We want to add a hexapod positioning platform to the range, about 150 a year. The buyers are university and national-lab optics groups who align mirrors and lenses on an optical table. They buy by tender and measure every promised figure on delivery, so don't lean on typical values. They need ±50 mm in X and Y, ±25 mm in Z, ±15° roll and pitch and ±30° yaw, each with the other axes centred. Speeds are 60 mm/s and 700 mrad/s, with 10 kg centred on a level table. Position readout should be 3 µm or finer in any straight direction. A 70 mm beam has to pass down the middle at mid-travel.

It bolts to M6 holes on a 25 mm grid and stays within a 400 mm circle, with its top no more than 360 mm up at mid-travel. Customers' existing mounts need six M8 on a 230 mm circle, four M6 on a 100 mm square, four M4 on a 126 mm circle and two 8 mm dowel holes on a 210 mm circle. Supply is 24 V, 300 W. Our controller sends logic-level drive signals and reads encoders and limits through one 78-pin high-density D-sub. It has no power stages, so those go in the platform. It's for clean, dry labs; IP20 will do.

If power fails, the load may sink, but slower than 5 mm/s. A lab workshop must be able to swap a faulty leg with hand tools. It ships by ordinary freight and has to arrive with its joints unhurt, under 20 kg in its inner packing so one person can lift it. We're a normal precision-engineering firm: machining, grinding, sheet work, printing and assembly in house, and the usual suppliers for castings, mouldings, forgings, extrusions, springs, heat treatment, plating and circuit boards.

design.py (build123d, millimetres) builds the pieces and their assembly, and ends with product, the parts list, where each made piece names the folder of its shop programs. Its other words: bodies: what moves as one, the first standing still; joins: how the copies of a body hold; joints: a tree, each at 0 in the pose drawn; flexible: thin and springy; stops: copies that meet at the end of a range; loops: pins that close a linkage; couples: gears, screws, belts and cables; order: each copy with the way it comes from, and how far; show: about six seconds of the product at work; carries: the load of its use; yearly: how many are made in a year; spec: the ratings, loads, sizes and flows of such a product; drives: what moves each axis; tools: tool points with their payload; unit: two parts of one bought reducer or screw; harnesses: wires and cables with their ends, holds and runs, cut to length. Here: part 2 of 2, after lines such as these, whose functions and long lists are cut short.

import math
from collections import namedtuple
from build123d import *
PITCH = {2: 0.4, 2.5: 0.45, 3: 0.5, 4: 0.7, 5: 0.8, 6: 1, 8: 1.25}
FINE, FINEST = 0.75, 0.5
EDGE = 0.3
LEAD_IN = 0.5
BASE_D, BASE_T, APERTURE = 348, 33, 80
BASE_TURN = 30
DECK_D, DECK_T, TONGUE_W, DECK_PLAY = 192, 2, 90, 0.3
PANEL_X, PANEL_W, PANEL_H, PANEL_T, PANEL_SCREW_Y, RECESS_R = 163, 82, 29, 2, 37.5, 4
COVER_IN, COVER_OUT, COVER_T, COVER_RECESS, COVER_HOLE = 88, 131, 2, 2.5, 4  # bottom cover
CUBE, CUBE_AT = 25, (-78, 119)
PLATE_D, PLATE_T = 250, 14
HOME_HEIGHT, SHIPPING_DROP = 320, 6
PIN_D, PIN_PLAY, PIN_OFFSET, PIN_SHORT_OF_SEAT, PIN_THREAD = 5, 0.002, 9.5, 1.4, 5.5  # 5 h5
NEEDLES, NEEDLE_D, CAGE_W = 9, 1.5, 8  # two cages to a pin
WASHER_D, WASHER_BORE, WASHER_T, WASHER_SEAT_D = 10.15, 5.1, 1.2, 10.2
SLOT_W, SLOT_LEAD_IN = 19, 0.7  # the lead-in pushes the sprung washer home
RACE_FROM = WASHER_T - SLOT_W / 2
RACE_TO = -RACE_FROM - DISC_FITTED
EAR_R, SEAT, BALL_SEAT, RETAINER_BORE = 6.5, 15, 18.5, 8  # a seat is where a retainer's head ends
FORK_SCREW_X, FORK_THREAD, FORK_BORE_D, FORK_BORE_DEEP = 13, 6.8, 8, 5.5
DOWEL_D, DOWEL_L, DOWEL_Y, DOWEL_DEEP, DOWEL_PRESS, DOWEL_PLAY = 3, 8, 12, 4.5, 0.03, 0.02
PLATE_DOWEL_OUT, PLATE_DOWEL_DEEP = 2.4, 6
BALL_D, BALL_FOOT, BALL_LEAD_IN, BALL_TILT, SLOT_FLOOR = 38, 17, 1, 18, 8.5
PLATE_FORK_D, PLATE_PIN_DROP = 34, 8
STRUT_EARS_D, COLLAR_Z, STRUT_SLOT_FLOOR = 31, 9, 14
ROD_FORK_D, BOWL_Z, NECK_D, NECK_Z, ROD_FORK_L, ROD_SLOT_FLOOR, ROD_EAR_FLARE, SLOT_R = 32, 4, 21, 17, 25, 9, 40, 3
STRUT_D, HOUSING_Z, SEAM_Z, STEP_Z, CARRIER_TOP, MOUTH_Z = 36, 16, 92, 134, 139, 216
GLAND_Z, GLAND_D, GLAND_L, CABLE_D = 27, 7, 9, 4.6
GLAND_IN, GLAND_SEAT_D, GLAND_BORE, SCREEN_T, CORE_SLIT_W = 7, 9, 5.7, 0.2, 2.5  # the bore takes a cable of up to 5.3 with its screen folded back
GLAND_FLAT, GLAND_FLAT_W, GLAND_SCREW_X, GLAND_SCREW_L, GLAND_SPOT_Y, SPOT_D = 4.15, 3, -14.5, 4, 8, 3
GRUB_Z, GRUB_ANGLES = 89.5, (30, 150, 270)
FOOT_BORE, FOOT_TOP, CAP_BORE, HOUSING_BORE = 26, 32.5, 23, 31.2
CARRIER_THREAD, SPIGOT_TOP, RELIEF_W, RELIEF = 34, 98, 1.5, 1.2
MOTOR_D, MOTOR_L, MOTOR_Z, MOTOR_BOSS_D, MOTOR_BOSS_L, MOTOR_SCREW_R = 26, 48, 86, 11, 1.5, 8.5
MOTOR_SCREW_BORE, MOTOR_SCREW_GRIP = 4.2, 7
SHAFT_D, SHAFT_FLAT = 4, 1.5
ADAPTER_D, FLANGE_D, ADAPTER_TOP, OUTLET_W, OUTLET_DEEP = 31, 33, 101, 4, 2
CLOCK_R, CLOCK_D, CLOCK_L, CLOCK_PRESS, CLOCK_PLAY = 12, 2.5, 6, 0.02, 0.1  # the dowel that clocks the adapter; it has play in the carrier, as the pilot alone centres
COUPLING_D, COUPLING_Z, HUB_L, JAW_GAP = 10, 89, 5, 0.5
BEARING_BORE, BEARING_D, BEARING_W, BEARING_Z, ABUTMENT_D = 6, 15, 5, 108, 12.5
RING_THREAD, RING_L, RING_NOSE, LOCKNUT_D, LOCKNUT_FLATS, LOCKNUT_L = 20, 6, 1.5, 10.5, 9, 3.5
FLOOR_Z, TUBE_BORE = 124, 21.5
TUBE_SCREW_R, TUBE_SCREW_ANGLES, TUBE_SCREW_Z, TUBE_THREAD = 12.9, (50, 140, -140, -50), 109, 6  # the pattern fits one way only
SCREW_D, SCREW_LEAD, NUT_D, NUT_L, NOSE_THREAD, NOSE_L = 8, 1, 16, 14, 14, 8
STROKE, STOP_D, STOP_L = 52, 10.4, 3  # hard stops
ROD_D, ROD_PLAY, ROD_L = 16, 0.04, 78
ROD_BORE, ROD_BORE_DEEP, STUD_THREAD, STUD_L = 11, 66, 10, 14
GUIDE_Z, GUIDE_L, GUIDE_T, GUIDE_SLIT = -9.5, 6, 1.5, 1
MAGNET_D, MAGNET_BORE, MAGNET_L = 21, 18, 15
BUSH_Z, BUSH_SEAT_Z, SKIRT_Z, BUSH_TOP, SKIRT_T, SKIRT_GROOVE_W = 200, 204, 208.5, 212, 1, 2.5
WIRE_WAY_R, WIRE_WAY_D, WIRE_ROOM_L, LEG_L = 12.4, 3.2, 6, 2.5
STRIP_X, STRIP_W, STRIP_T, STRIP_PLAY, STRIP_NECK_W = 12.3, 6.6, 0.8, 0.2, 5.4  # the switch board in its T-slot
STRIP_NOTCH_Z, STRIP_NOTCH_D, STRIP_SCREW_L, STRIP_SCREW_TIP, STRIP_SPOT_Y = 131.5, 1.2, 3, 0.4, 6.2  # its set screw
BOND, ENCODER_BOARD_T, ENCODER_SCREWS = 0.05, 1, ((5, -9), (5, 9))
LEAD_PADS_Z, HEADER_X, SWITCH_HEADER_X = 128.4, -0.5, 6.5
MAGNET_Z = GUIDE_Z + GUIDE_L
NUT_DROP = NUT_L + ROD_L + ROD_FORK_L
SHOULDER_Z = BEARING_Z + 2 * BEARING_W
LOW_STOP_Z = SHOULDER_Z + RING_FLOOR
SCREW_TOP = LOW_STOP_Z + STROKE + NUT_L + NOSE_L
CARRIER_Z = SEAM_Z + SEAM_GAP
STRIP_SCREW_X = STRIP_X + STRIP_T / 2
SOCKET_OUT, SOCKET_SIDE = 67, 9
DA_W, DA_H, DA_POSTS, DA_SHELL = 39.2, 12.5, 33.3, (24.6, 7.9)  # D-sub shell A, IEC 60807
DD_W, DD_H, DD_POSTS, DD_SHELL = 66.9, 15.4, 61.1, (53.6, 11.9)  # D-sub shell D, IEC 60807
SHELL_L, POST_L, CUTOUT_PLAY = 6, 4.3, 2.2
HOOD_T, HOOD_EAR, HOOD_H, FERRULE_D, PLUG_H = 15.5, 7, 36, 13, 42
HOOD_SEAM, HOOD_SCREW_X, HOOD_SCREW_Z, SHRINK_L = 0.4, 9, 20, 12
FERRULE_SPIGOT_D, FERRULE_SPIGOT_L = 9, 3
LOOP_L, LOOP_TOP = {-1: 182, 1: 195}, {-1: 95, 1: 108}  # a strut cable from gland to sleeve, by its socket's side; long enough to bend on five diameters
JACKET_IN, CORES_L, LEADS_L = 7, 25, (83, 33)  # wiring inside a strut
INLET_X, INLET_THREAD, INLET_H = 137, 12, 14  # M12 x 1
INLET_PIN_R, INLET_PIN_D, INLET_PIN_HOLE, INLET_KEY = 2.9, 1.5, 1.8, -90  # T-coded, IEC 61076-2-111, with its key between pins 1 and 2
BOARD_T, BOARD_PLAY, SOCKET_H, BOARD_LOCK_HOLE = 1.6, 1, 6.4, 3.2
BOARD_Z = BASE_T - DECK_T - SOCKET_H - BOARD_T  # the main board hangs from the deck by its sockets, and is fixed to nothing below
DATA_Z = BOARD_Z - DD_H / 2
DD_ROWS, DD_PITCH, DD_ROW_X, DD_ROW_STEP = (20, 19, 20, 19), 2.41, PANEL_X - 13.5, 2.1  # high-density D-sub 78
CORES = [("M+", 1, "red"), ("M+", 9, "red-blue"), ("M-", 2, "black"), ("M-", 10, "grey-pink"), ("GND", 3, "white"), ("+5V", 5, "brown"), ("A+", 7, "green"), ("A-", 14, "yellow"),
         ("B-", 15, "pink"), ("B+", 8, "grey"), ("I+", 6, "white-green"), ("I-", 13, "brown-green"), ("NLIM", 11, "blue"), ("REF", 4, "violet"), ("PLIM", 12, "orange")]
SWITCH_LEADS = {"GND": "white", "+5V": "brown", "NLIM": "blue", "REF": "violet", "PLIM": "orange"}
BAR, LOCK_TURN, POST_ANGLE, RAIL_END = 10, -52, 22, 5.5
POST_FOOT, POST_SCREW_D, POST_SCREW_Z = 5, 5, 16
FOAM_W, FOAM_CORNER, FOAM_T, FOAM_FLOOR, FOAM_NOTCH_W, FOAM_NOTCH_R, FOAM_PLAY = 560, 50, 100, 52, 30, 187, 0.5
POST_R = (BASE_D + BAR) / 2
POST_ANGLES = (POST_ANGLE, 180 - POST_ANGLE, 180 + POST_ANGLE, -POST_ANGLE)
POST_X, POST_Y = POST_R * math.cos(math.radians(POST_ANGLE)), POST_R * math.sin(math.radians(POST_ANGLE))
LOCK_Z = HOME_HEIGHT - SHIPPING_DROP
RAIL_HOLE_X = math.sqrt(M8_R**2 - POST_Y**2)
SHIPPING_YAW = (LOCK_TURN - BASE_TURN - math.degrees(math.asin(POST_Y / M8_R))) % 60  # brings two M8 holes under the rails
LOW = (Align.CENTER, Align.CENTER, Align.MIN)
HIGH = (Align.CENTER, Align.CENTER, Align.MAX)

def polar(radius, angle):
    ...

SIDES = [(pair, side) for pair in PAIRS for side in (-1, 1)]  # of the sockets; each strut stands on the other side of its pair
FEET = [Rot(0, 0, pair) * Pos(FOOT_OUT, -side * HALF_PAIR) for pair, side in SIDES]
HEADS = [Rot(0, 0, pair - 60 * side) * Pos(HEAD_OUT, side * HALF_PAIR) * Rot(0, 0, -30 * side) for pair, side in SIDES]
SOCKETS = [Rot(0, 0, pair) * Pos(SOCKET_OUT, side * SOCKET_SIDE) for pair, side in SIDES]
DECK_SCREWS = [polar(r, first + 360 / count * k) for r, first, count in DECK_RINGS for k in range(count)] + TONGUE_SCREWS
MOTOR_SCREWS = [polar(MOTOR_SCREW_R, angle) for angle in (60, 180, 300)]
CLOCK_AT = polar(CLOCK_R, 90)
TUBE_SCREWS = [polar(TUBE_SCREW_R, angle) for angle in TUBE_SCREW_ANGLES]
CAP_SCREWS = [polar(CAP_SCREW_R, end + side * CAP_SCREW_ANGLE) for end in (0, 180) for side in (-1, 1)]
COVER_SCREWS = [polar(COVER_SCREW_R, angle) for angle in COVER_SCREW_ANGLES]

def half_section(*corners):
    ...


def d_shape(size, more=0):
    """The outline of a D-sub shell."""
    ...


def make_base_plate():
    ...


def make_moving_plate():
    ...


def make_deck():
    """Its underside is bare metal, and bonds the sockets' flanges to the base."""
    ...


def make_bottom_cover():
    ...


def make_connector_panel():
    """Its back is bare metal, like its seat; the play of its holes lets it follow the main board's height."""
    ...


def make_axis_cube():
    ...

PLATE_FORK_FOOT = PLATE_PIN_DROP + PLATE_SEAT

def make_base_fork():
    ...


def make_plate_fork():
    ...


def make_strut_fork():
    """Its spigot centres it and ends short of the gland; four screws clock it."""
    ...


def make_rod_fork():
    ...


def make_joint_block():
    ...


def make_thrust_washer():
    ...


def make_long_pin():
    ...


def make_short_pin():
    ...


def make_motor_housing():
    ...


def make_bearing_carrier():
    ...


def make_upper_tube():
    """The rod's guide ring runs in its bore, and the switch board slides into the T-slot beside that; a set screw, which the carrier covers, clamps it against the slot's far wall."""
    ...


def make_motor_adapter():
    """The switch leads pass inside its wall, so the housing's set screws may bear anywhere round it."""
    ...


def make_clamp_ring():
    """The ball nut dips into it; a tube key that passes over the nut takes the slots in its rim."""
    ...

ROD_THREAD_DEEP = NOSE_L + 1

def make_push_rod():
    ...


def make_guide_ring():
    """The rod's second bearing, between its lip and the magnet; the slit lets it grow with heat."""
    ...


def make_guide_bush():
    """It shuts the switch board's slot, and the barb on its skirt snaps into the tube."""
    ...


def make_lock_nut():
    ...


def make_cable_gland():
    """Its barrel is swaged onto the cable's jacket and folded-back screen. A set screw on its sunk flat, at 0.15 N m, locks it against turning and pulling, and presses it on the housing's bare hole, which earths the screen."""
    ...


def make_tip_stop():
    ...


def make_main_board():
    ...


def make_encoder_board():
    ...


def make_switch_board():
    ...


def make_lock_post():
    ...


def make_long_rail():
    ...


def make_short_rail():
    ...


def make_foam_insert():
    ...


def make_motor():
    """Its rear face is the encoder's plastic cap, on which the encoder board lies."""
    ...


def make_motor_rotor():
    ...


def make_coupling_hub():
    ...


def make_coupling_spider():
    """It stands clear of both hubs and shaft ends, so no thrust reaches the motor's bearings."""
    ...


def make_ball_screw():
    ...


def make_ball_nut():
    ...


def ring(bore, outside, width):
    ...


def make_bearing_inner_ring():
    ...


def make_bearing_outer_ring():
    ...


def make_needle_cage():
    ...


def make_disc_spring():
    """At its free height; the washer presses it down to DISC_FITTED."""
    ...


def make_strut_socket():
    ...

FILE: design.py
def make_strut_plug():
    """Its flange is z = 0, on the jack posts."""
    with BuildPart() as plug:
        side = [(DA_W / 2 + 0.6, 1 - POST_L), (DA_W / 2 + 0.6, HOOD_EAR), (13.6, HOOD_EAR), (13.6, 24), (8, HOOD_H)]
        with BuildSketch(Plane.XZ):
            Polygon(*side, *[(-x, z) for x, z in side[::-1]], align=None)
        extrude(amount=HOOD_T / 2, both=True)
        with BuildSketch(Plane.XZ.offset(HOOD_T / 2 - 3.5), Plane.XZ.offset(-HOOD_T / 2)):  # cheeks beside the jackscrews
            Polygon((DA_W / 2 + 0.6, HOOD_EAR), (DA_W / 2 + 0.6, 11), (13.6, 24), (-13.6, 24), (-DA_W / 2 - 0.6, 11), (-DA_W / 2 - 0.6, HOOD_EAR), align=None)
        extrude(amount=3.5)
        chamfer([edge for face in plug.faces().sort_by(Axis.Y)[::len(plug.faces()) - 1] for edge in face.edges()], 1)
        with BuildSketch(Plane.XZ):  # seam of the hood's halves
            outline = Polygon(*side, *[(-x, z) for x, z in side[::-1]], align=None)
            offset(outline, -HOOD_SEAM, kind=Kind.INTERSECTION, mode=Mode.SUBTRACT)
        extrude(amount=HOOD_SEAM / 2, both=True, mode=Mode.SUBTRACT)
        Box(DA_W + 0.2, DA_H, POST_L, align=HIGH, mode=Mode.SUBTRACT)
        extrude(d_shape(DA_SHELL, 1.2), 0.2 - SHELL_L)
        extrude(d_shape(DA_SHELL, 0.2), -SHELL_L, mode=Mode.SUBTRACT)
        with Locations((0, 0, HOOD_H)):
            Hole(FERRULE_SPIGOT_D / 2, FERRULE_SPIGOT_L)
        with GridLocations(DA_POSTS, 0, 2, 1):
            Hole(3.2 / 2)
        with Locations(*[Rot(0, 0, turn) * Pos(side * HOOD_SCREW_X, -HOOD_T / 2, HOOD_SCREW_Z) * Rot(90, 0, 0) for turn in (0, 180) for side in (-1, 1)]):  # sunk screws of the hood's halves
            Hole(1.8, HOOD_SEAM)
            Box(3, 0.6, 2, mode=Mode.SUBTRACT)
    return plug.part


def make_plug_ferrule():
    """The plug's turned cable entry, which the hood's halves hold; it takes the jacket with the screen folded back."""
    with BuildPart() as ferrule:
        foot = HOOD_H - FERRULE_SPIGOT_L
        revolve(half_section((GLAND_BORE, foot), (FERRULE_SPIGOT_D, foot), (FERRULE_SPIGOT_D, HOOD_H), (FERRULE_D, HOOD_H), (FERRULE_D, PLUG_H, 1), (GLAND_BORE, PLUG_H, EDGE)), Axis.Z)
    return ferrule.part


def make_data_connector():
    with BuildPart() as connector:
        with BuildSketch():
            RectangleRounded(DD_W, DD_H, 1)
        extrude(amount=-16)
        extrude(d_shape(DD_SHELL), SHELL_L)
        extrude(d_shape(DD_SHELL, -0.8), SHELL_L, mode=Mode.SUBTRACT)
        with BuildSketch():
            for row, pins in enumerate(DD_ROWS[::-1]):
                with Locations((0, (1.5 - row) * 2.08)):
                    with GridLocations(DD_PITCH, 0, pins, 1):
                        Rectangle(0.7, 0.7)
        extrude(amount=SHELL_L - 1)
        with GridLocations(DD_POSTS, 0, 2, 1):
            Hole(3 / 2, 6)
    return connector.part


def make_power_inlet():
    with BuildPart() as inlet:
        top = DECK_T + INLET_H
        revolve(half_section((0, -SOCKET_H), (10, -SOCKET_H), (10, -3), (16, -3), (16, 0), (INLET_THREAD, 0), (INLET_THREAD, top, LEAD_IN), (9.6, top), (9.6, top - 9), (0, top - 9)), Axis.Z)
        with Locations((0, 0, top - 9)):
            with PolarLocations(INLET_PIN_R, 4, 45):
                Cylinder(INLET_PIN_D / 2, 6.5, align=LOW)
            with Locations(polar(4.6, INLET_KEY)):  # coding key
                Box(1.4, 1.4, 8, align=LOW)
    return inlet.part


def hexagon(flats, height, bore):
    with BuildPart() as part:
        with BuildSketch():
            RegularPolygon(flats / 2, 6, major_radius=False, rotation=30)
            Circle(bore / 2, mode=Mode.SUBTRACT)
        extrude(amount=height)
    return part.part


def make_jack_post():
    with BuildPart() as post:
        add(hexagon(5, POST_L, 3))
        with Locations((0, 0, 0.5)):
            Cylinder(3 / 2, 6.5, align=HIGH)
    return post.part


def make_jackscrew():
    with BuildPart() as screw:
        revolve(half_section((0, -HOOD_EAR - 3), (3, -HOOD_EAR - 3, EDGE), (3, 0), (5.5, 0), (5.5, 5, LEAD_IN), (0, 5)), Axis.Z)
        with Locations((0, 0, 5)):
            Box(0.8, 6, 2.4, mode=Mode.SUBTRACT)
    return screw.part


def socket_screw(d, length, head, key, top):
    with BuildPart() as screw:
        revolve(half_section((0, -length), (d, -length, 0.1 * d), *head, (0, top)), Axis.Z)
        with BuildSketch(Plane.XY.offset(top)):
            RegularPolygon(key / 2, 6, major_radius=False)
        extrude(amount=-0.5 * d, mode=Mode.SUBTRACT)
    return screw.part


def cap_screw(d, length):
    head, key = {2: (3.8, 1.5), 2.5: (4.5, 2), 3: (5.5, 2.5), 4: (7, 3), 5: (8.5, 4), 6: (10, 5)}[d]
    return socket_screw(d, length, [(d, 0), (head, 0), (head, d, 0.08 * d)], key, d)


def countersunk_screw(d, length):
    return socket_screw(d, length, [(d, -0.62 * d), (2.24 * d, 0)], {2: 1.3, 3: 2}[d], 0)


def set_screw(d, length):
    return socket_screw(d, length, [(d, 0)], {2: 0.9, 2.5: 1.3}[d], 0)


def cone_set_screw(d, length, tip):
    with BuildPart() as screw:
        add(set_screw(d, length))
        revolve(half_section((tip, -length), (2 * d, -length), (2 * d, d - tip / 2 - length)), Axis.Z, mode=Mode.SUBTRACT)
    return screw.part


def dowel(d, length):
    with BuildPart() as pin:
        Cylinder(d / 2, length, align=LOW)
        chamfer(pin.edges().filter_by(GeomType.CIRCLE), 0.1 * d)
    return pin.part


# Places of the links for a pose of the plate

Strut = namedtuple("Strut", "foot low_block body rod high_block head length")
BASE = Pos(0, 0, FOAM_FLOOR) * Rot(0, 0, BASE_TURN)
LOCK = Pos(0, 0, FOAM_FLOOR) * Rot(0, 0, LOCK_TURN)
FLIP = Rot(180, 0, 0)
ALONG_X = Rot(0, 90, 0)
ALONG_Y = Rot(-90, 0, 0)


def at(place, x=0, y=0, z=0):
    return (place * Pos(x, y, z)).position


def way(place, x=0, y=0, z=0):
    return (at(place, x, y, z) - place.position).normalized()


def plate_place(x=0, y=0, z=0, roll=0, pitch=0, yaw=0):
    return BASE * Pos(x, y, HOME_HEIGHT - PLATE_T + z) * Rot(roll, pitch, yaw)


def struts_for(plate):
    """Each block turns on its base or plate pin until the strut lies in one plane with that pin."""
    struts = []
    for foot, head in zip(FEET, HEADS):
        foot, head = BASE * foot * Pos(0, 0, BASE_T), plate * head * Pos(0, 0, -PLATE_PIN_DROP) * FLIP
        low_axis, high_axis = way(foot * Rot(0, -BALL_TILT, 0), x=1), way(head, x=1)
        high = head.position
        for _ in range(8):
            up = low_axis.cross(high - foot.position).cross(low_axis).normalized()
            low = foot.position + up * PIN_OFFSET
            down = high_axis.cross(low - head.position).cross(high_axis).normalized()
            high = head.position + down * PIN_OFFSET
        along = (high - low).normalized()
        struts.append(Strut(foot, Plane(foot.position, low_axis, up).location, Plane(low, up.cross(low_axis).cross(along), along).location,
                            Plane(high, down.cross(high_axis), along).location, Plane(head.position, high_axis, down).location, head, (high - low).length))
    return struts


PLATE = plate_place(z=-SHIPPING_DROP, yaw=SHIPPING_YAW)
STRUTS = struts_for(PLATE)
BODIES = [strut.body for strut in STRUTS]
NUTS = [strut.rod * Pos(0, 0, -ROD_FORK_L - ROD_L) for strut in STRUTS]
PINS = [(place, seat) for strut in STRUTS for place, seat in (
    (strut.low_block * ALONG_X, BALL_SEAT), (strut.body * ALONG_Y, SEAT), (strut.rod * ALONG_X, SEAT), (strut.head * ALONG_X, SEAT))]
HUBS = [body * place for body in BODIES for place in (Pos(0, 0, COUPLING_Z), Pos(0, 0, COUPLING_Z + 3 * HUB_L) * Rot(0, 0, 90) * FLIP)]
ENCODER_BOARD = Pos(0, 0, MOTOR_Z - MOTOR_L) * FLIP
SWITCH_BOARD = Pos(STRIP_X + STRIP_T, 0, FLOOR_Z) * Rot(0, -90, 0)
STRIP_SCREW = Pos(STRIP_SCREW_X, (STRIP_W - STRIP_NOTCH_D + STRIP_SCREW_TIP) / 2 + STRIP_SCREW_L, STRIP_NOTCH_Z) * ALONG_Y
GLAND = Pos(-STRUT_D / 2, 0, GLAND_Z) * Rot(0, -90, 0)
GLAND_SCREW = Pos(GLAND_SCREW_X, GLAND_FLAT + GLAND_SCREW_L, GLAND_Z) * ALONG_Y
PLUGS = [BASE * socket * Pos(0, 0, BASE_T + POST_L) for socket in SOCKETS]
PANEL = BASE * Plane((PANEL_X, 0, DATA_Z), (0, 1, 0), (1, 0, 0)).location
COVER = BASE * Pos(0, 0, COVER_RECESS) * FLIP
POSTS = [LOCK * Rot(0, 0, angle) * Pos(POST_R, 0) for angle in POST_ANGLES]
POST_SCREWS = [post * Pos(BAR / 2, 0, POST_SCREW_Z) * ALONG_X for post in POSTS]
RAILS = [LOCK * Rot(0, 0, turn) * Pos(0, -POST_Y, LOCK_Z) for turn in (0, 180)]
RAIL_SCREWS = [rail * Pos(RAIL_HOLE_X, 0, -PLATE_T) * FLIP for rail in RAILS]

if __name__ == "__main__":
    def copies(piece, places):
        return [place * piece for place in places]

    assembly = Compound(children=[
        BASE * make_base_plate(),  # Base plate-1
        BASE * Pos(0, 0, BASE_T - DECK_T) * make_deck(),  # Deck-1
        COVER * make_bottom_cover(),  # Bottom cover-1
        PANEL * make_connector_panel(),  # Connector panel-1
        BASE * Pos(*CUBE_AT, BASE_T) * make_axis_cube(),  # Axis cube-1
        PLATE * make_moving_plate(),  # Moving plate-1
        *copies(make_base_fork(), [strut.foot for strut in STRUTS]),  # Base fork
        *copies(make_strut_fork(), [body * Rot(0, 0, 90) * FLIP for body in BODIES]),  # Strut fork
        *copies(make_rod_fork(), [strut.rod for strut in STRUTS]),  # Rod fork
        *copies(make_plate_fork(), [strut.head for strut in STRUTS]),  # Plate fork
        *copies(make_joint_block(), [block for strut in STRUTS for block in (strut.low_block, strut.high_block)]),  # Joint block
        *copies(make_long_pin(), [pin for pin, seat in PINS if seat == BALL_SEAT]),  # Long pin
        *copies(make_short_pin(), [pin for pin, seat in PINS if seat == SEAT]),  # Short pin
        *copies(make_needle_cage(), [pin * Pos(0, 0, (RACE_FROM + RACE_TO + end * CAGE_W) / 2) for pin, _ in PINS for end in (1, -1)]),  # Needle cage
        *copies(make_disc_spring(), [pin * Pos(0, 0, RACE_TO) for pin, _ in PINS]),  # Disc spring
        *copies(make_thrust_washer(), [pin * end * Pos(0, 0, SLOT_W / 2 - WASHER_T) for pin, _ in PINS for end in (Pos(), FLIP)]),  # Thrust washer
        *copies(countersunk_screw(3, 6), [pin * end * Pos(0, 0, seat) for pin, seat in PINS for end in (Pos(), FLIP)]),  # Pin retainer
        *copies(cap_screw(4, 16), [BASE * foot * Pos(x, 0, FORK_BORE_DEEP) * FLIP for foot in FEET for x in (-FORK_SCREW_X, FORK_SCREW_X)]),  # Base fork screw
        *copies(cap_screw(4, 8), [PLATE * head * Pos(x, 0, PLATE_T - FORK_BORE_DEEP) for head in HEADS for x in (-FORK_SCREW_X, FORK_SCREW_X)]),  # Plate fork screw
        *copies(dowel(DOWEL_D, DOWEL_L), [place for s in STRUTS for place in (s.foot * Pos(0, DOWEL_Y, -BALL_FOOT - DOWEL_L / 2), s.head * Pos(0, DOWEL_Y, PLATE_DOWEL_OUT - PLATE_FORK_FOOT - DOWEL_L))]),  # Fork dowel
        *copies(make_motor_housing(), BODIES),  # Motor housing
        *copies(countersunk_screw(2, 8), [body * Pos(x, y, STRUT_SLOT_FLOOR) * FLIP for body in BODIES for x, y in CAP_SCREWS]),  # Strut fork screw
        *copies(make_bearing_carrier(), BODIES),  # Bearing carrier
        *copies(make_upper_tube(), BODIES),  # Upper tube
        *copies(cap_screw(2, 20), [body * Pos(x, y, TUBE_SCREW_Z) * FLIP for body in BODIES for x, y in TUBE_SCREWS]),  # Tube screw
        *copies(make_guide_bush(), BODIES),  # Guide bush
        *copies(make_motor_adapter(), BODIES),  # Motor adapter
        *copies(dowel(CLOCK_D, CLOCK_L), [body * Pos(*CLOCK_AT, ADAPTER_TOP - CLOCK_L / 2) for body in BODIES]),  # Adapter dowel
        *copies(set_screw(2.5, 2.5), [body * Rot(0, 0, angle) * Pos(STRUT_D / 2, 0, GRUB_Z) * ALONG_X for body in BODIES for angle in GRUB_ANGLES]),  # Housing set screw
        *copies(make_motor(), BODIES),  # Motor
        *copies(make_motor_rotor(), BODIES),  # Motor rotor
        *copies(cap_screw(2, 10), [body * Pos(x, y, MOTOR_Z + MOTOR_SCREW_GRIP) for body in BODIES for x, y in MOTOR_SCREWS]),  # Motor screw
        *copies(make_coupling_hub(), HUBS),  # Coupling hub
        *copies(set_screw(2, 3), [hub * Pos(SHAFT_FLAT + 3, 0, HUB_L / 2) * ALONG_X for hub in HUBS]),  # Hub set screw
        *copies(make_coupling_spider(), [body * Pos(0, 0, COUPLING_Z + HUB_L + JAW_GAP) for body in BODIES]),  # Coupling spider
        *copies(make_bearing_inner_ring(), [body * Pos(0, 0, z) for body in BODIES for z in (BEARING_Z + BEARING_W, BEARING_Z)]),  # Bearing inner ring
        *copies(make_bearing_outer_ring(), [body * Pos(0, 0, z) for body in BODIES for z in (BEARING_Z + BEARING_W, BEARING_Z)]),  # Bearing outer ring
        *copies(make_clamp_ring(), [body * Pos(0, 0, SHOULDER_Z) for body in BODIES]),  # Clamp ring
        *copies(make_lock_nut(), [body * Pos(0, 0, BEARING_Z - LOCKNUT_L) for body in BODIES]),  # Lock nut
        *copies(make_ball_screw(), [body * Rot(0, 0, 90) for body in BODIES]),  # Ball screw
        *copies(make_ball_nut(), NUTS),  # Ball nut
        *copies(make_tip_stop(), [body * Pos(0, 0, SCREW_TOP + STOP_L) for body in BODIES]),  # Tip stop
        *copies(countersunk_screw(3, 8), [body * Pos(0, 0, SCREW_TOP + STOP_L) for body in BODIES]),  # Tip screw
        *copies(ring(MAGNET_BORE, MAGNET_D, MAGNET_L), [nut * Pos(0, 0, MAGNET_Z) for nut in NUTS]),  # Switch magnet
        *copies(make_guide_ring(), [nut * Pos(0, 0, GUIDE_Z) for nut in NUTS]),  # Guide ring
        *copies(make_push_rod(), NUTS),  # Push rod
        *copies(make_switch_board(), [body * SWITCH_BOARD for body in BODIES]),  # Switch board
        *copies(cone_set_screw(2, STRIP_SCREW_L, STRIP_SCREW_TIP), [body * STRIP_SCREW for body in BODIES]),  # Board set screw
        *copies(make_encoder_board(), [body * ENCODER_BOARD for body in BODIES]),  # Encoder board
        *copies(cap_screw(2, 4), [body * ENCODER_BOARD * Pos(x, y, ENCODER_BOARD_T) for body in BODIES for x, y in ENCODER_SCREWS]),  # Encoder board screw
        *copies(make_cable_gland(), [body * GLAND for body in BODIES]),  # Cable gland
        *copies(set_screw(2.5, GLAND_SCREW_L), [body * GLAND_SCREW for body in BODIES]),  # Gland set screw
        BASE * Pos(0, 0, BOARD_Z) * make_main_board(),  # Main board-1
        *copies(countersunk_screw(3, 10), [COVER * Pos(x, -y, COVER_T) for x, y in COVER_SCREWS]),  # Cover screw
        *copies(countersunk_screw(2, 6), [BASE * Pos(x, y, BASE_T) for x, y in DECK_SCREWS]),  # Deck screw
        *copies(cap_screw(2.5, 8), [PANEL * Pos(x, 0, PANEL_T) for x in (-PANEL_SCREW_Y, PANEL_SCREW_Y)]),  # Panel screw
        *copies(make_strut_socket(), [plug * Pos(0, 0, -POST_L - DECK_T) for plug in PLUGS]),  # Strut socket
        *copies(make_strut_plug(), PLUGS),  # Strut plug
        *copies(make_plug_ferrule(), PLUGS),  # Plug ferrule
        *copies(make_jackscrew(), [plug * Pos(side * DA_POSTS / 2, 0, HOOD_EAR) for plug in PLUGS for side in (-1, 1)]),  # Jackscrew
        *copies(make_jack_post(), [plug * Pos(side * DA_POSTS / 2, 0, -POST_L) for plug in PLUGS for side in (-1, 1)] + [PANEL * Pos(side * DD_POSTS / 2, 0, PANEL_T) for side in (-1, 1)]),  # Jack post
        PANEL * make_data_connector(),  # Data connector-1
        BASE * Pos(INLET_X, 0, BASE_T - DECK_T) * make_power_inlet(),  # Power inlet-1
        BASE * Pos(INLET_X, 0, BASE_T) * hexagon(16, 3.5, INLET_THREAD),  # Inlet nut-1
        *copies(make_lock_post(), POSTS),  # Lock post
        *copies(make_long_rail(), RAILS),  # Long rail
        *copies(make_short_rail(), [LOCK * Pos(x, 0, LOCK_Z + BAR) * Rot(0, 0, 90) for x in (POST_X, -POST_X)]),  # Short rail
        *copies(cap_screw(6, 30), [post * Pos(0, 0, LOCK_Z + 2 * BAR) for post in POSTS]),  # Corner screw
        *copies(cap_screw(POST_SCREW_D, 20), POST_SCREWS),  # Post screw
        *copies(ring(6.4, 12, 1.6), RAIL_SCREWS),  # Rail washer
        *copies(cap_screw(6, 25), [place * Pos(0, 0, 1.6) for place in RAIL_SCREWS]),  # Rail screw
        Rot(0, 0, LOCK_TURN) * make_foam_insert(),  # Foam insert-1
    ])


# The product

ALUMINIUM, SHEET, STAINLESS, HARD = "aluminium 6061-T6", "aluminium 5052-H32", "stainless steel 303", "bearing steel 100Cr6"
BRASS, SOFT_BRASS, BRONZE, ACETAL = "brass C360", "brass C260", "phosphor bronze", "acetal (POM)"
GREY, STRUT_GREY, RED = "#a3a3a1 anodised aluminium", "#858480 anodised aluminium", "#9c222a anodised aluminium"
BLASTED = "#8b8a86 bead-blasted stainless steel"
MOTOR = "ironless brushed DC servomotor 26 x 48, 24 V, 28 mN m, 0.9 A, 6400 rpm, with 512-line encoder and index"
BALL_SCREW = f"ground ball screw 8 x 1, thread {SCREW_TOP - SHOULDER_Z} long, ends machined to order, with preloaded nut 16 x 22, nose M14 x 1, 14 across flats"
BEARING = "angular contact ball bearing 719/6, 6 x 15 x 5"
PLUG = "D-sub 15 plug with die-cast metal hood and crimp ferrule for cable to 5.3 mm, 3 A"
UP, DOWN = [0, 0, 1], [0, 0, -1]
SWING = ((33, 17), (22, 22), (39, 22), (54, 17))  # of base, strut, rod and plate pin, from straight, with the strut's lean and against it: all that the struts ask between their hard stops
TRAVEL = {"z": 25, "x": 50, "y": 50, "roll": 15, "pitch": 15, "yaw": 30}
UNSCREWED = {**{f"post screw {k + 1}": 13 * 360 for k in range(4)}, **{f"rail screw {k + 1}": 25 * 360 for k in range(2)}}
UNLOCKED = {**UNSCREWED, "lock": 380}


def made(name, material, finish, *threads, **more):
    return {name: {"folder": name.lower().replace(" ", "_"), "material": material, "finish": finish, **({"threads": list(threads)} if threads else {}), **more}}


def bought(name, unit, material, finish, grams, *threads):
    return {name: {"bought": unit, "material": material, "finish": finish, "grams": grams, **({"threads": list(threads)} if threads else {})}}


def male(d, pitch, z0, z1, x=0, y=0):
    return {"male": True, "d": d, "pitch": pitch, "from": [x, y, z0], "to": [x, y, z1]}


def female(*sizes):
    return {**male(*sizes), "male": False}


def several(name, count, k=0):
    """The k-th set of so many copies of a piece."""
    return [f"{name}-{count * k + n}" for n in range(1, count + 1)]


def own(k, *names):
    """Strut k's copies of pieces that it has one of."""
    return [f"{name}-{k + 1}" for name in names]


def pin_of(k, n):
    return f"Short pin-{3 * k + n}" if n else f"Long pin-{k + 1}"


def pin_set(k, n):
    return [pin_of(k, n), *several("Pin retainer", 2, 4 * k + n)]


def race_set(k, n):
    """What a block carries round pin n."""
    return [*several("Needle cage", 2, 4 * k + n), *own(4 * k + n, "Disc spring"), *several("Thrust washer", 2, 4 * k + n)]


def strut_bodies(k):
    blocks = several("Joint block", 2, k)
    return {
        f"lower block {k + 1}": [blocks[0], *race_set(k, 0), *race_set(k, 1)],
        f"housing {k + 1}": own(k, "Motor housing", "Strut fork", "Bearing carrier", "Upper tube", "Guide bush", "Motor adapter", "Adapter dowel", "Motor", "Clamp ring", "Switch board", "Encoder board", "Cable gland")
        + own(k, "Board set screw", "Gland set screw") + several("Strut fork screw", 4, k) + several("Tube screw", 4, k) + several("Housing set screw", 3, k) + several("Motor screw", 3, k) + several("Encoder board screw", 2, k)
        + several("Bearing outer ring", 2, k) + pin_set(k, 1),
        f"screw {k + 1}": own(k, "Ball screw", "Motor rotor", "Coupling spider", "Lock nut", "Tip stop", "Tip screw")
        + several("Coupling hub", 2, k) + several("Hub set screw", 2, k) + several("Bearing inner ring", 2, k),
        f"rod {k + 1}": own(k, "Push rod", "Ball nut", "Guide ring", "Switch magnet", "Rod fork") + pin_set(k, 2),
        f"upper block {k + 1}": [blocks[1], *race_set(k, 2), *race_set(k, 3)],
    }


def joint(name, kind, on, moves, place, **more):
    return {"name": name, "type": kind, "on": on, "moves": moves, "at": at(place), "axis": way(place, z=1), **more}


def travel(k):
    """From the lower hard stop to the upper one, counted from the shipping pose."""
    low = round(LOW_STOP_Z + NUT_DROP - STRUTS[k].length, 2)
    return [low, low + STROKE]

def swing(k, n):
    """A pin's range, counted from the shipping pose."""
    strut = STRUTS[k]
    links = [way(strut.foot * Rot(0, -BALL_TILT, 0), z=1), way(strut.low_block, z=1), way(strut.body, z=1), way(strut.high_block, z=-1), way(strut.head, z=-1)]
    bent = math.degrees(math.asin(links[n].cross(links[n + 1]).dot(way(PINS[4 * k + n][0], z=1))))
    lean = math.copysign(1, bent)
    return sorted(round(end - bent, 1) for end in (lean * SWING[n][0], -lean * SWING[n][1]))


def strut_joints(k):
    n, pins = k + 1, [place for place, _ in PINS[4 * k:]]
    return [
        joint(f"base pin {n}", "hinge", "base", f"lower block {n}", pins[0], range=swing(k, 0)),
        joint(f"strut pin {n}", "hinge", f"lower block {n}", f"housing {n}", pins[1], range=swing(k, 1)),
        joint(f"strut {n}", "turn-slide", f"housing {n}", f"rod {n}", BODIES[k] * Pos(0, 0, BUSH_SEAT_Z), range={"slide": travel(k), "turn": [-45, 45]}, after=UNLOCKED),
        joint(f"motor {n}", "hinge", f"housing {n}", f"screw {n}", BODIES[k] * Pos(0, 0, BEARING_Z + BEARING_W)),
        joint(f"rod pin {n}", "hinge", f"rod {n}", f"upper block {n}", pins[2], range=swing(k, 2)),
    ]


def put(names, direction=None, distance=0):
    return {"put": [names] if isinstance(names, str) else names, **({"from": direction, "travel": distance} if distance else {})}


def race_steps(k, n):
    """Grease holds the spring and its washer in their recess until the fork is on; the other washer is bonded."""
    return [put(name, way(PINS[4 * k + n][0], z=end), 15) for name, end in zip(race_set(k, n), (1, -1, 1, 1, -1))]


def pin_steps(k, n):
    axis, (pin, *retainers) = way(PINS[4 * k + n][0], z=1), pin_set(k, n)
    return [put(pin, axis, 45), put(retainers[0], axis, 15), put(retainers[1], -axis, 15)]


def strut_steps(k):
    """The nut is run up clear of the carrier and held by its flats while the rod is tightened on it.

    The index is phased once the motor housing is screwed home, as that sets the encoder's angle to the forks. With the rod fork held to the housing as it stands in the platform,
    the index must lie 0.25 to 0.75 mm past the reference edge; if not, the housing comes off once and the coupling's jaws are mated half a turn on. Then the housing is locked.
    """
    n, strut = k + 1, STRUTS[k]
    up, x, y = way(strut.body, z=1), way(strut.body, x=1), way(strut.body, y=1)
    blocks, hubs, hub_screws = several("Joint block", 2, k), several("Coupling hub", 2, k), several("Hub set screw", 2, k)
    return [
        {"group": f"lower joint {n}", "steps": [put(blocks[0]), *race_steps(k, 0), *race_steps(k, 1), put(f"Strut fork-{n}", up, 30), *pin_steps(k, 1)]},
        {"group": f"upper joint {n}", "steps": [
            put(blocks[1]), *race_steps(k, 3), put(f"Plate fork-{n}", -way(strut.head, z=1), 30), *pin_steps(k, 3),
            *race_steps(k, 2), put(f"Rod fork-{n}", -up, 30), *pin_steps(k, 2)]},
        {"group": f"motor unit {n}", "steps": [
            put(own(k, "Motor", "Motor rotor")), put(hubs[0], up, 15), put(hub_screws[0], x, 10), put(f"Motor adapter-{n}", up, 25), put(several("Motor screw", 3, k), up, 25),
            put(f"Adapter dowel-{n}", up, 10), put(f"Coupling spider-{n}", up, 10), put(f"Encoder board-{n}", -up, 10), put(several("Encoder board screw", 2, k), -up, 10)]},
        {"group": f"screw unit {n}", "steps": [
            put(own(k, "Ball screw", "Ball nut")), put(f"Tip stop-{n}", up, 10), put(f"Tip screw-{n}", up, 15), put(f"Clamp ring-{n}", -up, 30),
            *[put(list(rings), -up, 25) for rings in zip(several("Bearing outer ring", 2, k), several("Bearing inner ring", 2, k))],
            put(f"Lock nut-{n}", -up, 15), put(hubs[1], -up, 15), put(hub_screws[1], y, 10)]},
        {"group": f"rod unit {n}", "steps": [put(f"Push rod-{n}"), put(f"Guide ring-{n}", up, 110), put(f"Switch magnet-{n}", up, 110)]},
        {"group": f"tube unit {n}", "steps": [put(f"Upper tube-{n}"), put(f"Guide bush-{n}", up, 20), put(f"Switch board-{n}", -up, 90), put(f"Board set screw-{n}", y, 10)]},
        {"group": f"strut {n}", "steps": [
            put(f"Bearing carrier-{n}"), put(f"@screw unit {n}", up, 50), put(f"@rod unit {n}", up, 70), put(f"@tube unit {n}", up, 140), put(several("Tube screw", 4, k), -up, 45),
            put(f"@upper joint {n}", up, 20), put(f"@motor unit {n}", -up, 30), put(f"Motor housing-{n}", -up, 80),
            *[put(screw, way(strut.body, *polar(1, angle)), 10) for screw, angle in zip(several("Housing set screw", 3, k), GRUB_ANGLES)],
            put(f"Cable gland-{n}", -x, 10), put(f"Gland set screw-{n}", y, 15), put(f"@lower joint {n}", -up, 20), put(several("Strut fork screw", 4, k), -up, 45),
            put(f"Base fork-{n}", -way(strut.foot * Rot(0, -BALL_TILT, 0), z=1), 40), *pin_steps(k, 0)]},
    ]


def switch_leads(k):
    n, body = k + 1, BODIES[k]
    down, beside = way(body, z=-1), (MOTOR_D + HOUSING_BORE) / 4
    return {
        "name": f"Switch leads {n}", "after": f"@tube unit {n}",
        "ends": {"switches": {"board": f"Switch board-{n}", "ref": "J1", "out": down}, "header": {"board": f"Encoder board-{n}", "ref": "J2", "fitted_in_place": True, "after": f"@motor unit {n}"}},
        "holds": {"tape": {"by": "tape", "on": f"Motor-{n}", "at": at(body, beside, 0, MOTOR_Z - MOTOR_L + 10), "along": down, "after": f"@motor unit {n}"}},
        "runs": [["switches", LEADS_L[0], at(body, WIRE_WAY_R, 0, FLOOR_Z - 6), at(body, WIRE_WAY_R, 0, MOTOR_Z + 2 * OUTLET_DEEP), at(body, beside, 0, MOTOR_Z - 1), "tape",
                  LEADS_L[1], at(body, beside, 0, FOOT_TOP + 6), at(body, FOOT_BORE / 2 - 1.5, 0, FOOT_TOP - 1), at(body, SWITCH_HEADER_X + 2.5, 0, GLAND_Z - 1), "header"]],
        "wires": [[net, f"switches.{pin}", f"header.{pin}", f"AWG30 PTFE {colour}", 0.02] for pin, (net, colour) in enumerate(SWITCH_LEADS.items(), 1)],
    }


def strut_cable(k):
    """The two cables of a pair cross: each arches over to the far socket, which leaves it room to bend on five diameters."""
    n, (pair, side), gland = k + 1, SIDES[k], BODIES[k] * GLAND
    out, top = 76 + 9 * side, LOOP_TOP[side]
    loop = [(92, -30, 27), (out - 2, -42, 52), (out, -40, top - 17), (out, -14, top), (SOCKET_OUT + 4 * side, 7, top - 18)]
    amps = [0.45 if net[0] == "M" else 0.1 for net, *_ in CORES]
    return {
        "name": f"Strut cable {n}", "after": f"Cable gland-{n}",
        "ends": {"header": {"board": f"Encoder board-{n}", "ref": "J1", "fitted_in_place": True},
                 "strip": {"by": "strip", "body": f"housing {n}", "at": at(gland, z=-JACKET_IN), "along": way(gland, z=1)},
                 "plug": {"on": f"Strut socket-{n}", "drawn": f"Strut plug-{n}", "by": "D-sub 15", "at": at(PLUGS[k], z=PLUG_H), "out": UP, "keyed": "numbered"}},
        "holds": {"gland": {"by": f"Cable gland-{n}", "at": at(gland, z=GLAND_L / 2), "along": way(gland, z=1)}, "sleeve": {"at": at(PLUGS[k], z=PLUG_H + SHRINK_L), "along": DOWN}},
        "runs": [["header", CORES_L, "strip", JACKET_IN + GLAND_L / 2, "gland", LOOP_L[side], *[at(BASE * Rot(0, 0, pair), x, side * y, BASE_T + z) for x, y, z in loop], "sleeve"],
                 {"via": ["sleeve", SHRINK_L, "plug"], "cover": "shrink"}],
        "wires": [[net, f"header.{pin}", f"strip.{pin}", f"AWG28 PTFE {colour}", amps[pin - 1]] for pin, (net, _, colour) in enumerate(CORES, 1)],
        "cables": [{"kind": "8x2x0.08 screened twisted-pair robot cable, black", "d": CABLE_D, "from": "strip", "to": "plug",
                    "cores": [[net, str(pin), str(contact), colour, amps[pin - 1]] for pin, (net, contact, colour) in enumerate(CORES, 1)]}],
    }


def pose(seconds=0.5, **place):
    lengths = [new.length - old.length for new, old in zip(struts_for(plate_place(**place)), STRUTS)]
    return {"move": {f"strut {k + 1}.slide": round(change, 2) for k, change in enumerate(lengths)}, "seconds": seconds}


SIX = range(6)

product = {
    "name": "Six-strut positioning platform",
    "yearly": 150,
    "pieces": {
        **made("Base plate", ALUMINIUM, GREY),
        **made("Deck", SHEET, GREY),
        **made("Bottom cover", SHEET, GREY),
        **made("Connector panel", SHEET, GREY),
        **made("Axis cube", ALUMINIUM, "#232a78 anodised aluminium"),
        **made("Moving plate", ALUMINIUM, GREY),
        **made("Base fork", STAINLESS, BLASTED),
        **made("Strut fork", STAINLESS, BLASTED),
        **made("Rod fork", STAINLESS, BLASTED, female(STUD_THREAD, 1, -ROD_FORK_L, -ROD_SLOT_FLOOR)),
        **made("Plate fork", STAINLESS, BLASTED),
        **made("Joint block", HARD, "blackened steel"),
        **made("Long pin", HARD, "bright steel"),
        **made("Short pin", HARD, "bright steel"),
        **made("Thrust washer", BRONZE, "bronze"),
        **made("Motor housing", ALUMINIUM, STRUT_GREY, male(CARRIER_THREAD, FINE, SPIGOT_TOP, SEAM_Z + RELIEF_W)),
        **made("Bearing carrier", STAINLESS, BLASTED, female(CARRIER_THREAD, FINE, CARRIER_Z, SPIGOT_TOP + 1), female(RING_THREAD, FINE, FLOOR_Z, SHOULDER_Z)),
        **made("Upper tube", ALUMINIUM, STRUT_GREY),
        **made("Guide bush", ACETAL, "black plastic"),
        **made("Guide ring", ACETAL, "black plastic"),
        **made("Motor adapter", ALUMINIUM, "aluminium"),
        **made("Clamp ring", BRASS, "brass", male(RING_THREAD, FINE, RING_NOSE, RING_L)),
        **made("Lock nut", STAINLESS, "stainless steel", female(BEARING_BORE, FINEST, 0, LOCKNUT_L)),
        **made("Cable gland", SOFT_BRASS, "nickel", set=True),
        **made("Tip stop", STAINLESS, "stainless steel"),
        **made("Push rod", STAINLESS, "polished stainless steel", male(STUD_THREAD, 1, ROD_L + STUD_L, ROD_L + 2), female(NOSE_THREAD, 1, 0, ROD_THREAD_DEEP)),
        **made("Main board", "FR4", "green plastic"),
        **made("Encoder board", "FR4", "green plastic"),
        **made("Switch board", "FR4", "green plastic"),
        **made("Lock post", ALUMINIUM, RED),
        **made("Long rail", ALUMINIUM, RED),
        **made("Short rail", ALUMINIUM, RED),
        **made("Foam insert", "foam", "#e4e6ea plastic"),
        **bought("Motor", MOTOR, "steel", "black paint", 95, *[female(2, PITCH[2], MOTOR_Z, MOTOR_Z - 4, x, y) for x, y in MOTOR_SCREWS],
                 *[female(2, PITCH[2], MOTOR_Z - MOTOR_L, MOTOR_Z - MOTOR_L + 4, x, y) for x, y in ENCODER_SCREWS]),
        **bought("Motor rotor", MOTOR, "steel", "copper", 27),
        **bought("Coupling hub", "jaw coupling hub, size 5, bore 4, 0.5 N m", "aluminium", "aluminium", 1,
                 {"male": False, "d": 2, "pitch": PITCH[2], "from": [COUPLING_D / 2, 0, HUB_L / 2], "to": [SHAFT_D / 2, 0, HUB_L / 2]}),
        **bought("Coupling spider", "backlash-free jaw coupling spider, size 5, 4 wide, 98 Shore A", "TPU", "red plastic", 0.3),
        **bought("Bearing inner ring", BEARING, "bearing steel", "bright steel", 1.6),
        **bought("Bearing outer ring", BEARING, "bearing steel", "bright steel", 2.3),
        **bought("Ball screw", BALL_SCREW, "bearing steel", "bright steel", 31, male(SCREW_D, SCREW_LEAD, SHOULDER_Z, SCREW_TOP),
                 male(BEARING_BORE, FINEST, COUPLING_Z + 3 * HUB_L, BEARING_Z + 1), female(3, PITCH[3], SCREW_TOP, SCREW_TOP - 7)),
        **bought("Ball nut", BALL_SCREW, "bearing steel", "grey steel", 21, female(SCREW_D, SCREW_LEAD, -NUT_L, NOSE_L), male(NOSE_THREAD, 1, NOSE_L, 0)),
        **bought("Switch magnet", "ring magnet 21 x 18 x 15, bonded neodymium, made to order, magnetised radially with south outside", "neodymium", "nickel", 8.3),
        **bought("Needle cage", "needle roller and cage bearing K 5 x 8 x 8 TN", "bearing steel", "bright steel", 0.7),
        "Disc spring": {"bought": "disc spring DIN 2093 C, 10 x 5.2 x 0.25, 58 N", "material": "spring steel 51CrV4", "finish": "phosphated, dark grey", "grams": 0.11, "flexible": True},
        **bought("Strut socket", "D-sub 15 socket, straight, for boards, 3 A, M3 inserts, board locks", "steel", "zinc steel", 9, *[female(3, PITCH[3], 0, 1 - SOCKET_H, side * DA_POSTS / 2) for side in (-1, 1)]),
        **bought("Strut plug", PLUG, "zinc", "#96957c metal", 36),
        **bought("Plug ferrule", PLUG, "brass", "nickel", 6),
        **bought("Jackscrew", "D-sub jackscrew M3 x 10", "steel", "nickel", 1.4, male(3, PITCH[3], -HOOD_EAR + 1, -HOOD_EAR - 3)),
        **bought("Jack post", "D-sub jack post M3, 5 across flats", "brass", "nickel", 0.9, male(3, PITCH[3], 0, -6), female(3, PITCH[3], POST_L, 0.5)),
        **bought("Data connector", "D-sub HD 78 male connector, angled, for boards, M3 inserts, board locks", "steel", "zinc steel", 34, *[female(3, PITCH[3], 0, -6, side * DD_POSTS / 2) for side in (-1, 1)]),
        **bought("Power inlet", "circular connector M12 power, T-coded, 4 pins, male, rear mount, for boards, 63 V, 12 A", "brass", "nickel", 12, male(INLET_THREAD, 1, 0, DECK_T + INLET_H)),
        **bought("Inlet nut", "panel nut M12 x 1", "brass", "nickel", 3, female(INLET_THREAD, 1, 0, 3.5)),
        "Pin retainer": {"bought": "ISO10642 M3x6", "finish": "stainless steel"},
        "Base fork screw": {"bought": "ISO4762 M4x16", "finish": "stainless steel"},
        "Plate fork screw": {"bought": "ISO4762 M4x8", "finish": "stainless steel"},
        "Strut fork screw": {"bought": "ISO10642 M2x8", "finish": "stainless steel"},
        "Tube screw": {"bought": "ISO4762 M2x20"},
        "Fork dowel": {"bought": "ISO2338 3x8"},
        "Adapter dowel": {"bought": "ISO2338 2.5x6"},
        "Housing set screw": {"bought": "ISO4026 M2.5x2.5", "finish": "stainless steel"},
        "Gland set screw": {"bought": "ISO4026 M2.5x4", "finish": "stainless steel"},
        **bought("Board set screw", "cone point set screw ISO 4027 M2 x 3", "stainless steel A4", "stainless steel", 0.05, male(2, PITCH[2], 0, (2 - STRIP_SCREW_TIP) / 2 - STRIP_SCREW_L)),
        "Hub set screw": {"bought": "ISO4026 M2x3"},
        "Motor screw": {"bought": "ISO4762 M2x10"},
        "Tip screw": {"bought": "ISO10642 M3x8"},
        "Encoder board screw": {"bought": "ISO4762 M2x4"},
        "Cover screw": {"bought": "ISO10642 M3x10", "finish": "stainless steel"},
        "Deck screw": {"bought": "ISO10642 M2x6", "finish": "stainless steel"},
        "Panel screw": {"bought": "ISO4762 M2.5x8", "finish": "stainless steel"},
        "Corner screw": {"bought": "ISO4762 M6x30", "finish": "stainless steel"},
        "Post screw": {"bought": "ISO4762 M5x20", "finish": "stainless steel"},
        "Rail screw": {"bought": "ISO4762 M6x25", "finish": "stainless steel"},
        "Rail washer": {"bought": "NYLON M6"},
    },
    "bodies": {
        "base": ["Base plate-1"],
        "platform": ["Moving plate-1", *several("Plate fork", 6), *several("Plate fork screw", 12), *several("Fork dowel", 12)[1::2], *[name for k in SIX for name in pin_set(k, 3)]],
        **{name: members for k in SIX for name, members in strut_bodies(k).items()},
        "transport lock": several("Lock post", 4) + several("Long rail", 2) + several("Short rail", 2) + several("Corner screw", 4),
        **{f"post screw {k + 1}": own(k, "Post screw") for k in range(4)},
        **{f"rail screw {k + 1}": own(k, "Rail screw", "Rail washer") for k in range(2)},
    },
    # Thread locker on the pin retainers, set screws, tip screws, lock nuts and the struts' fine threads is not listed as a join
    "joins": [
        ["Base plate-1", "Foam insert-1", "rests"],
        ["Axis cube-1", "Base plate-1", "glue"],
        *[[part, "Main board-1", "solder"] for part in (*several("Strut socket", 6), "Data connector-1", "Power inlet-1")],
        *[[pin, plate, "press"] for k in SIX for pin, plate in zip(several("Fork dowel", 2, k), ("Base plate-1", "Moving plate-1"))],
        *[[*own(k, "Adapter dowel", "Motor adapter"), "press"] for k in SIX],
        *[[*own(k, "Guide bush", "Upper tube"), how] for k in SIX for how in ("press", "snap")],
        *[[race_set(k, n)[-1], several("Joint block", 2, k)[n // 2], "glue"] for k in SIX for n in range(4)],
        *[[*own(k, "Encoder board", "Motor"), "solder"] for k in SIX],
        *[[*own(k, "Switch magnet", "Push rod"), "glue"] for k in SIX],
    ],
    "joints": [
        *[each for k in SIX for each in strut_joints(k)],
        joint("plate pin 1", "hinge", "upper block 1", "platform", PINS[3][0], range=swing(0, 3)),
        joint("lock", "slide", "base", "transport lock", LOCK * Pos(0, 0, LOCK_Z), range=[0, UNLOCKED["lock"]], comes_out=True, holds_by="hand", after=UNSCREWED),
        # The turns only free a post screw from its thread; it is then drawn out of its post by hand
        *[joint(name, "screw", "base" if "post" in name else "transport lock", name, place, pitch=PITCH[POST_SCREW_D if "post" in name else 6], range=[0, turned], comes_out=True)
          for (name, turned), place in zip(UNSCREWED.items(), POST_SCREWS + RAIL_SCREWS)],
    ],
    # Five plate pins close the loops, each by a point near either end of its block.
    "loops": [{"between": [f"upper block {k + 1}", "platform"], "at": at(STRUTS[k].head, x=ear), "axis": way(STRUTS[k].head, x=1)} for k in range(1, 6) for ear in (-CAGE_W, CAGE_W)],
    # The motor drives the slide; a strut's twist also turns its nut, by 0.09 mm at most, which the controller takes off
    "couples": [{"follows": f"motor {k + 1}", "drive": f"strut {k + 1}.slide", "ratio": -360 / SCREW_LEAD, "between": own(k, "Ball screw", "Ball nut"), "unit": True} for k in SIX],
    "stops": [{"joint": f"strut {k + 1}.slide", "at": end, "between": own(k, "Ball nut", other)} for k in SIX for end, other in zip(travel(k), ("Clamp ring", "Tip stop"))],
    # 28 mN m rated and 68 mN m at the bridge's 2 A limit, on 1 mm of lead at 80%; 3,900 rpm covers 60 mm/s and 700 mrad/s at the plate
    "drives": [{"joint": f"strut {k + 1}.slide", "by": own(k, "Motor", "Motor rotor"), "rated": 140, "peak": 340, "speed": 65} for k in SIX],
    # Rails: 24 V, 5.6 A without end and 12.5 A for a second, from the M12 inlet (pins 1 and 4 plus, 2 and 3 minus) through the main board's slow 8 A fuse and an ideal diode, which blocks a reversed supply; 5 V, 1 A from its converter.
    # A chopper, on a slow 0.75 A fuse of its own, burns braking energy once the motors lift the rail 2 V over the inlet; no supply voltage can turn it on.
    # Each motor hangs on a slow 1.5 A fuse and a DRV8251A of the main board, through a relay and two cores a pole of its strut cable; the bridge gives 2 A, and falls back to the motor's 0.9 A within a second.
    # Each encoder sends A, B and index as twisted RS-422 pairs from its encoder board, through the strut cable and the main board to the data connector.
    # Each strut's two limits and its reference go by the switch leads and the strut cable to the bridge's gates and the data connector. The reference tells the half of the stroke; home is the first index after its edge, which is phased to lie a quarter turn or more from it.
    # The stop button is at the controller: it drops ENABLE, and opens the loop that feeds the relays. These, as on a loss of power, part the motors from the bridges and short them.
    # There is no holding brake and no fan: a payload of more than 15 N then sinks to the hard stops, at 2.5 mm/s at most.
    # The data connector's pin order is this design's own. The screens end on the plugs' hoods; the sockets' flanges lie on bare metal of deck and panel, and these on bare seats of the base, which is earthed at its M4 hole.
    "harnesses": [harness(k) for k in SIX for harness in (switch_leads, strut_cable)],
    "tools": [{"on": "Moving plate-1", "at": at(PLATE, z=PLATE_T), "payload_kg": 10}],
    "carries": [{"on": ["Moving plate-1"], "newtons": 100}],
    # Clamp rings, rods, housings and rod forks are screwed home along their moves, and each plug and gland comes on its strut's cable
    # No thread is timed: the drive may stand at any angle in its housing, as the cable's cores reach the middle of the encoder board.
    "order": [
        *[step for k in SIX for step in strut_steps(k)],
        # Sockets and inlet are soldered last, when the deck holds them in place.
        {"group": "deck", "steps": [
            put("Main board-1"), put([*several("Strut socket", 6), "Power inlet-1"], UP, 10), put("Data connector-1", DOWN, 10),
            put("Deck-1", UP, 25), put([*several("Jack post", 12), "Inlet nut-1"], UP, 20)]},
        {"group": "lock", "steps": [put(several("Lock post", 4)), put(several("Long rail", 2), UP, 10), put(several("Short rail", 2), UP, 10), put(several("Corner screw", 4), UP, 40)]},
        {"group": "platform", "steps": [
            put("Base plate-1"), put(several("Fork dowel", 12)[::2], UP, 30), put("Bottom cover-1", DOWN, 10), put(several("Cover screw", len(COVER_SCREWS)), DOWN, 15),
            put("@deck", UP, 35), put(several("Deck screw", len(DECK_SCREWS)), UP, 20), put("Axis cube-1", UP, 10),
            put("Connector panel-1", way(PANEL, z=1), 20), put(several("Panel screw", 2) + several("Jack post", 2, 6), way(PANEL, z=1), 25),
            *[step for k in SIX for step in (put(f"@strut {k + 1}", UP, 40), put(several("Base fork screw", 2, k), DOWN, 30))],
            {"group": "plate", "steps": [put("Moving plate-1"), put(several("Fork dowel", 12)[1::2], DOWN, 15)]},
            *[put(own(k, "Strut plug", "Plug ferrule"), UP, 300) for k in SIX], put(several("Jackscrew", 12), UP, 300),
            put("@plate", UP, 20), *[put(several("Plate fork screw", 2, k), UP, 20) for k in SIX],
            put("@lock", UP, 330), *[put(screw, way(place, z=1), 25) for screw, place in zip(several("Post screw", 4), POST_SCREWS)],
            put(several("Rail washer", 2), DOWN, 10), put(several("Rail screw", 2), DOWN, 30)]},
        put("Foam insert-1"),
        put("@platform", UP, 60),
    ],
    "show": [{"move": UNSCREWED, "seconds": 0.4}, {"move": UNLOCKED, "seconds": 0.8},
             *[pose(**{axis: side * end}) for axis, end in TRAVEL.items() for side in (1, -1)], pose()],
    "spec": {"grams": 16600, "volts": 24, "watts": 300, "ip": 20},
}
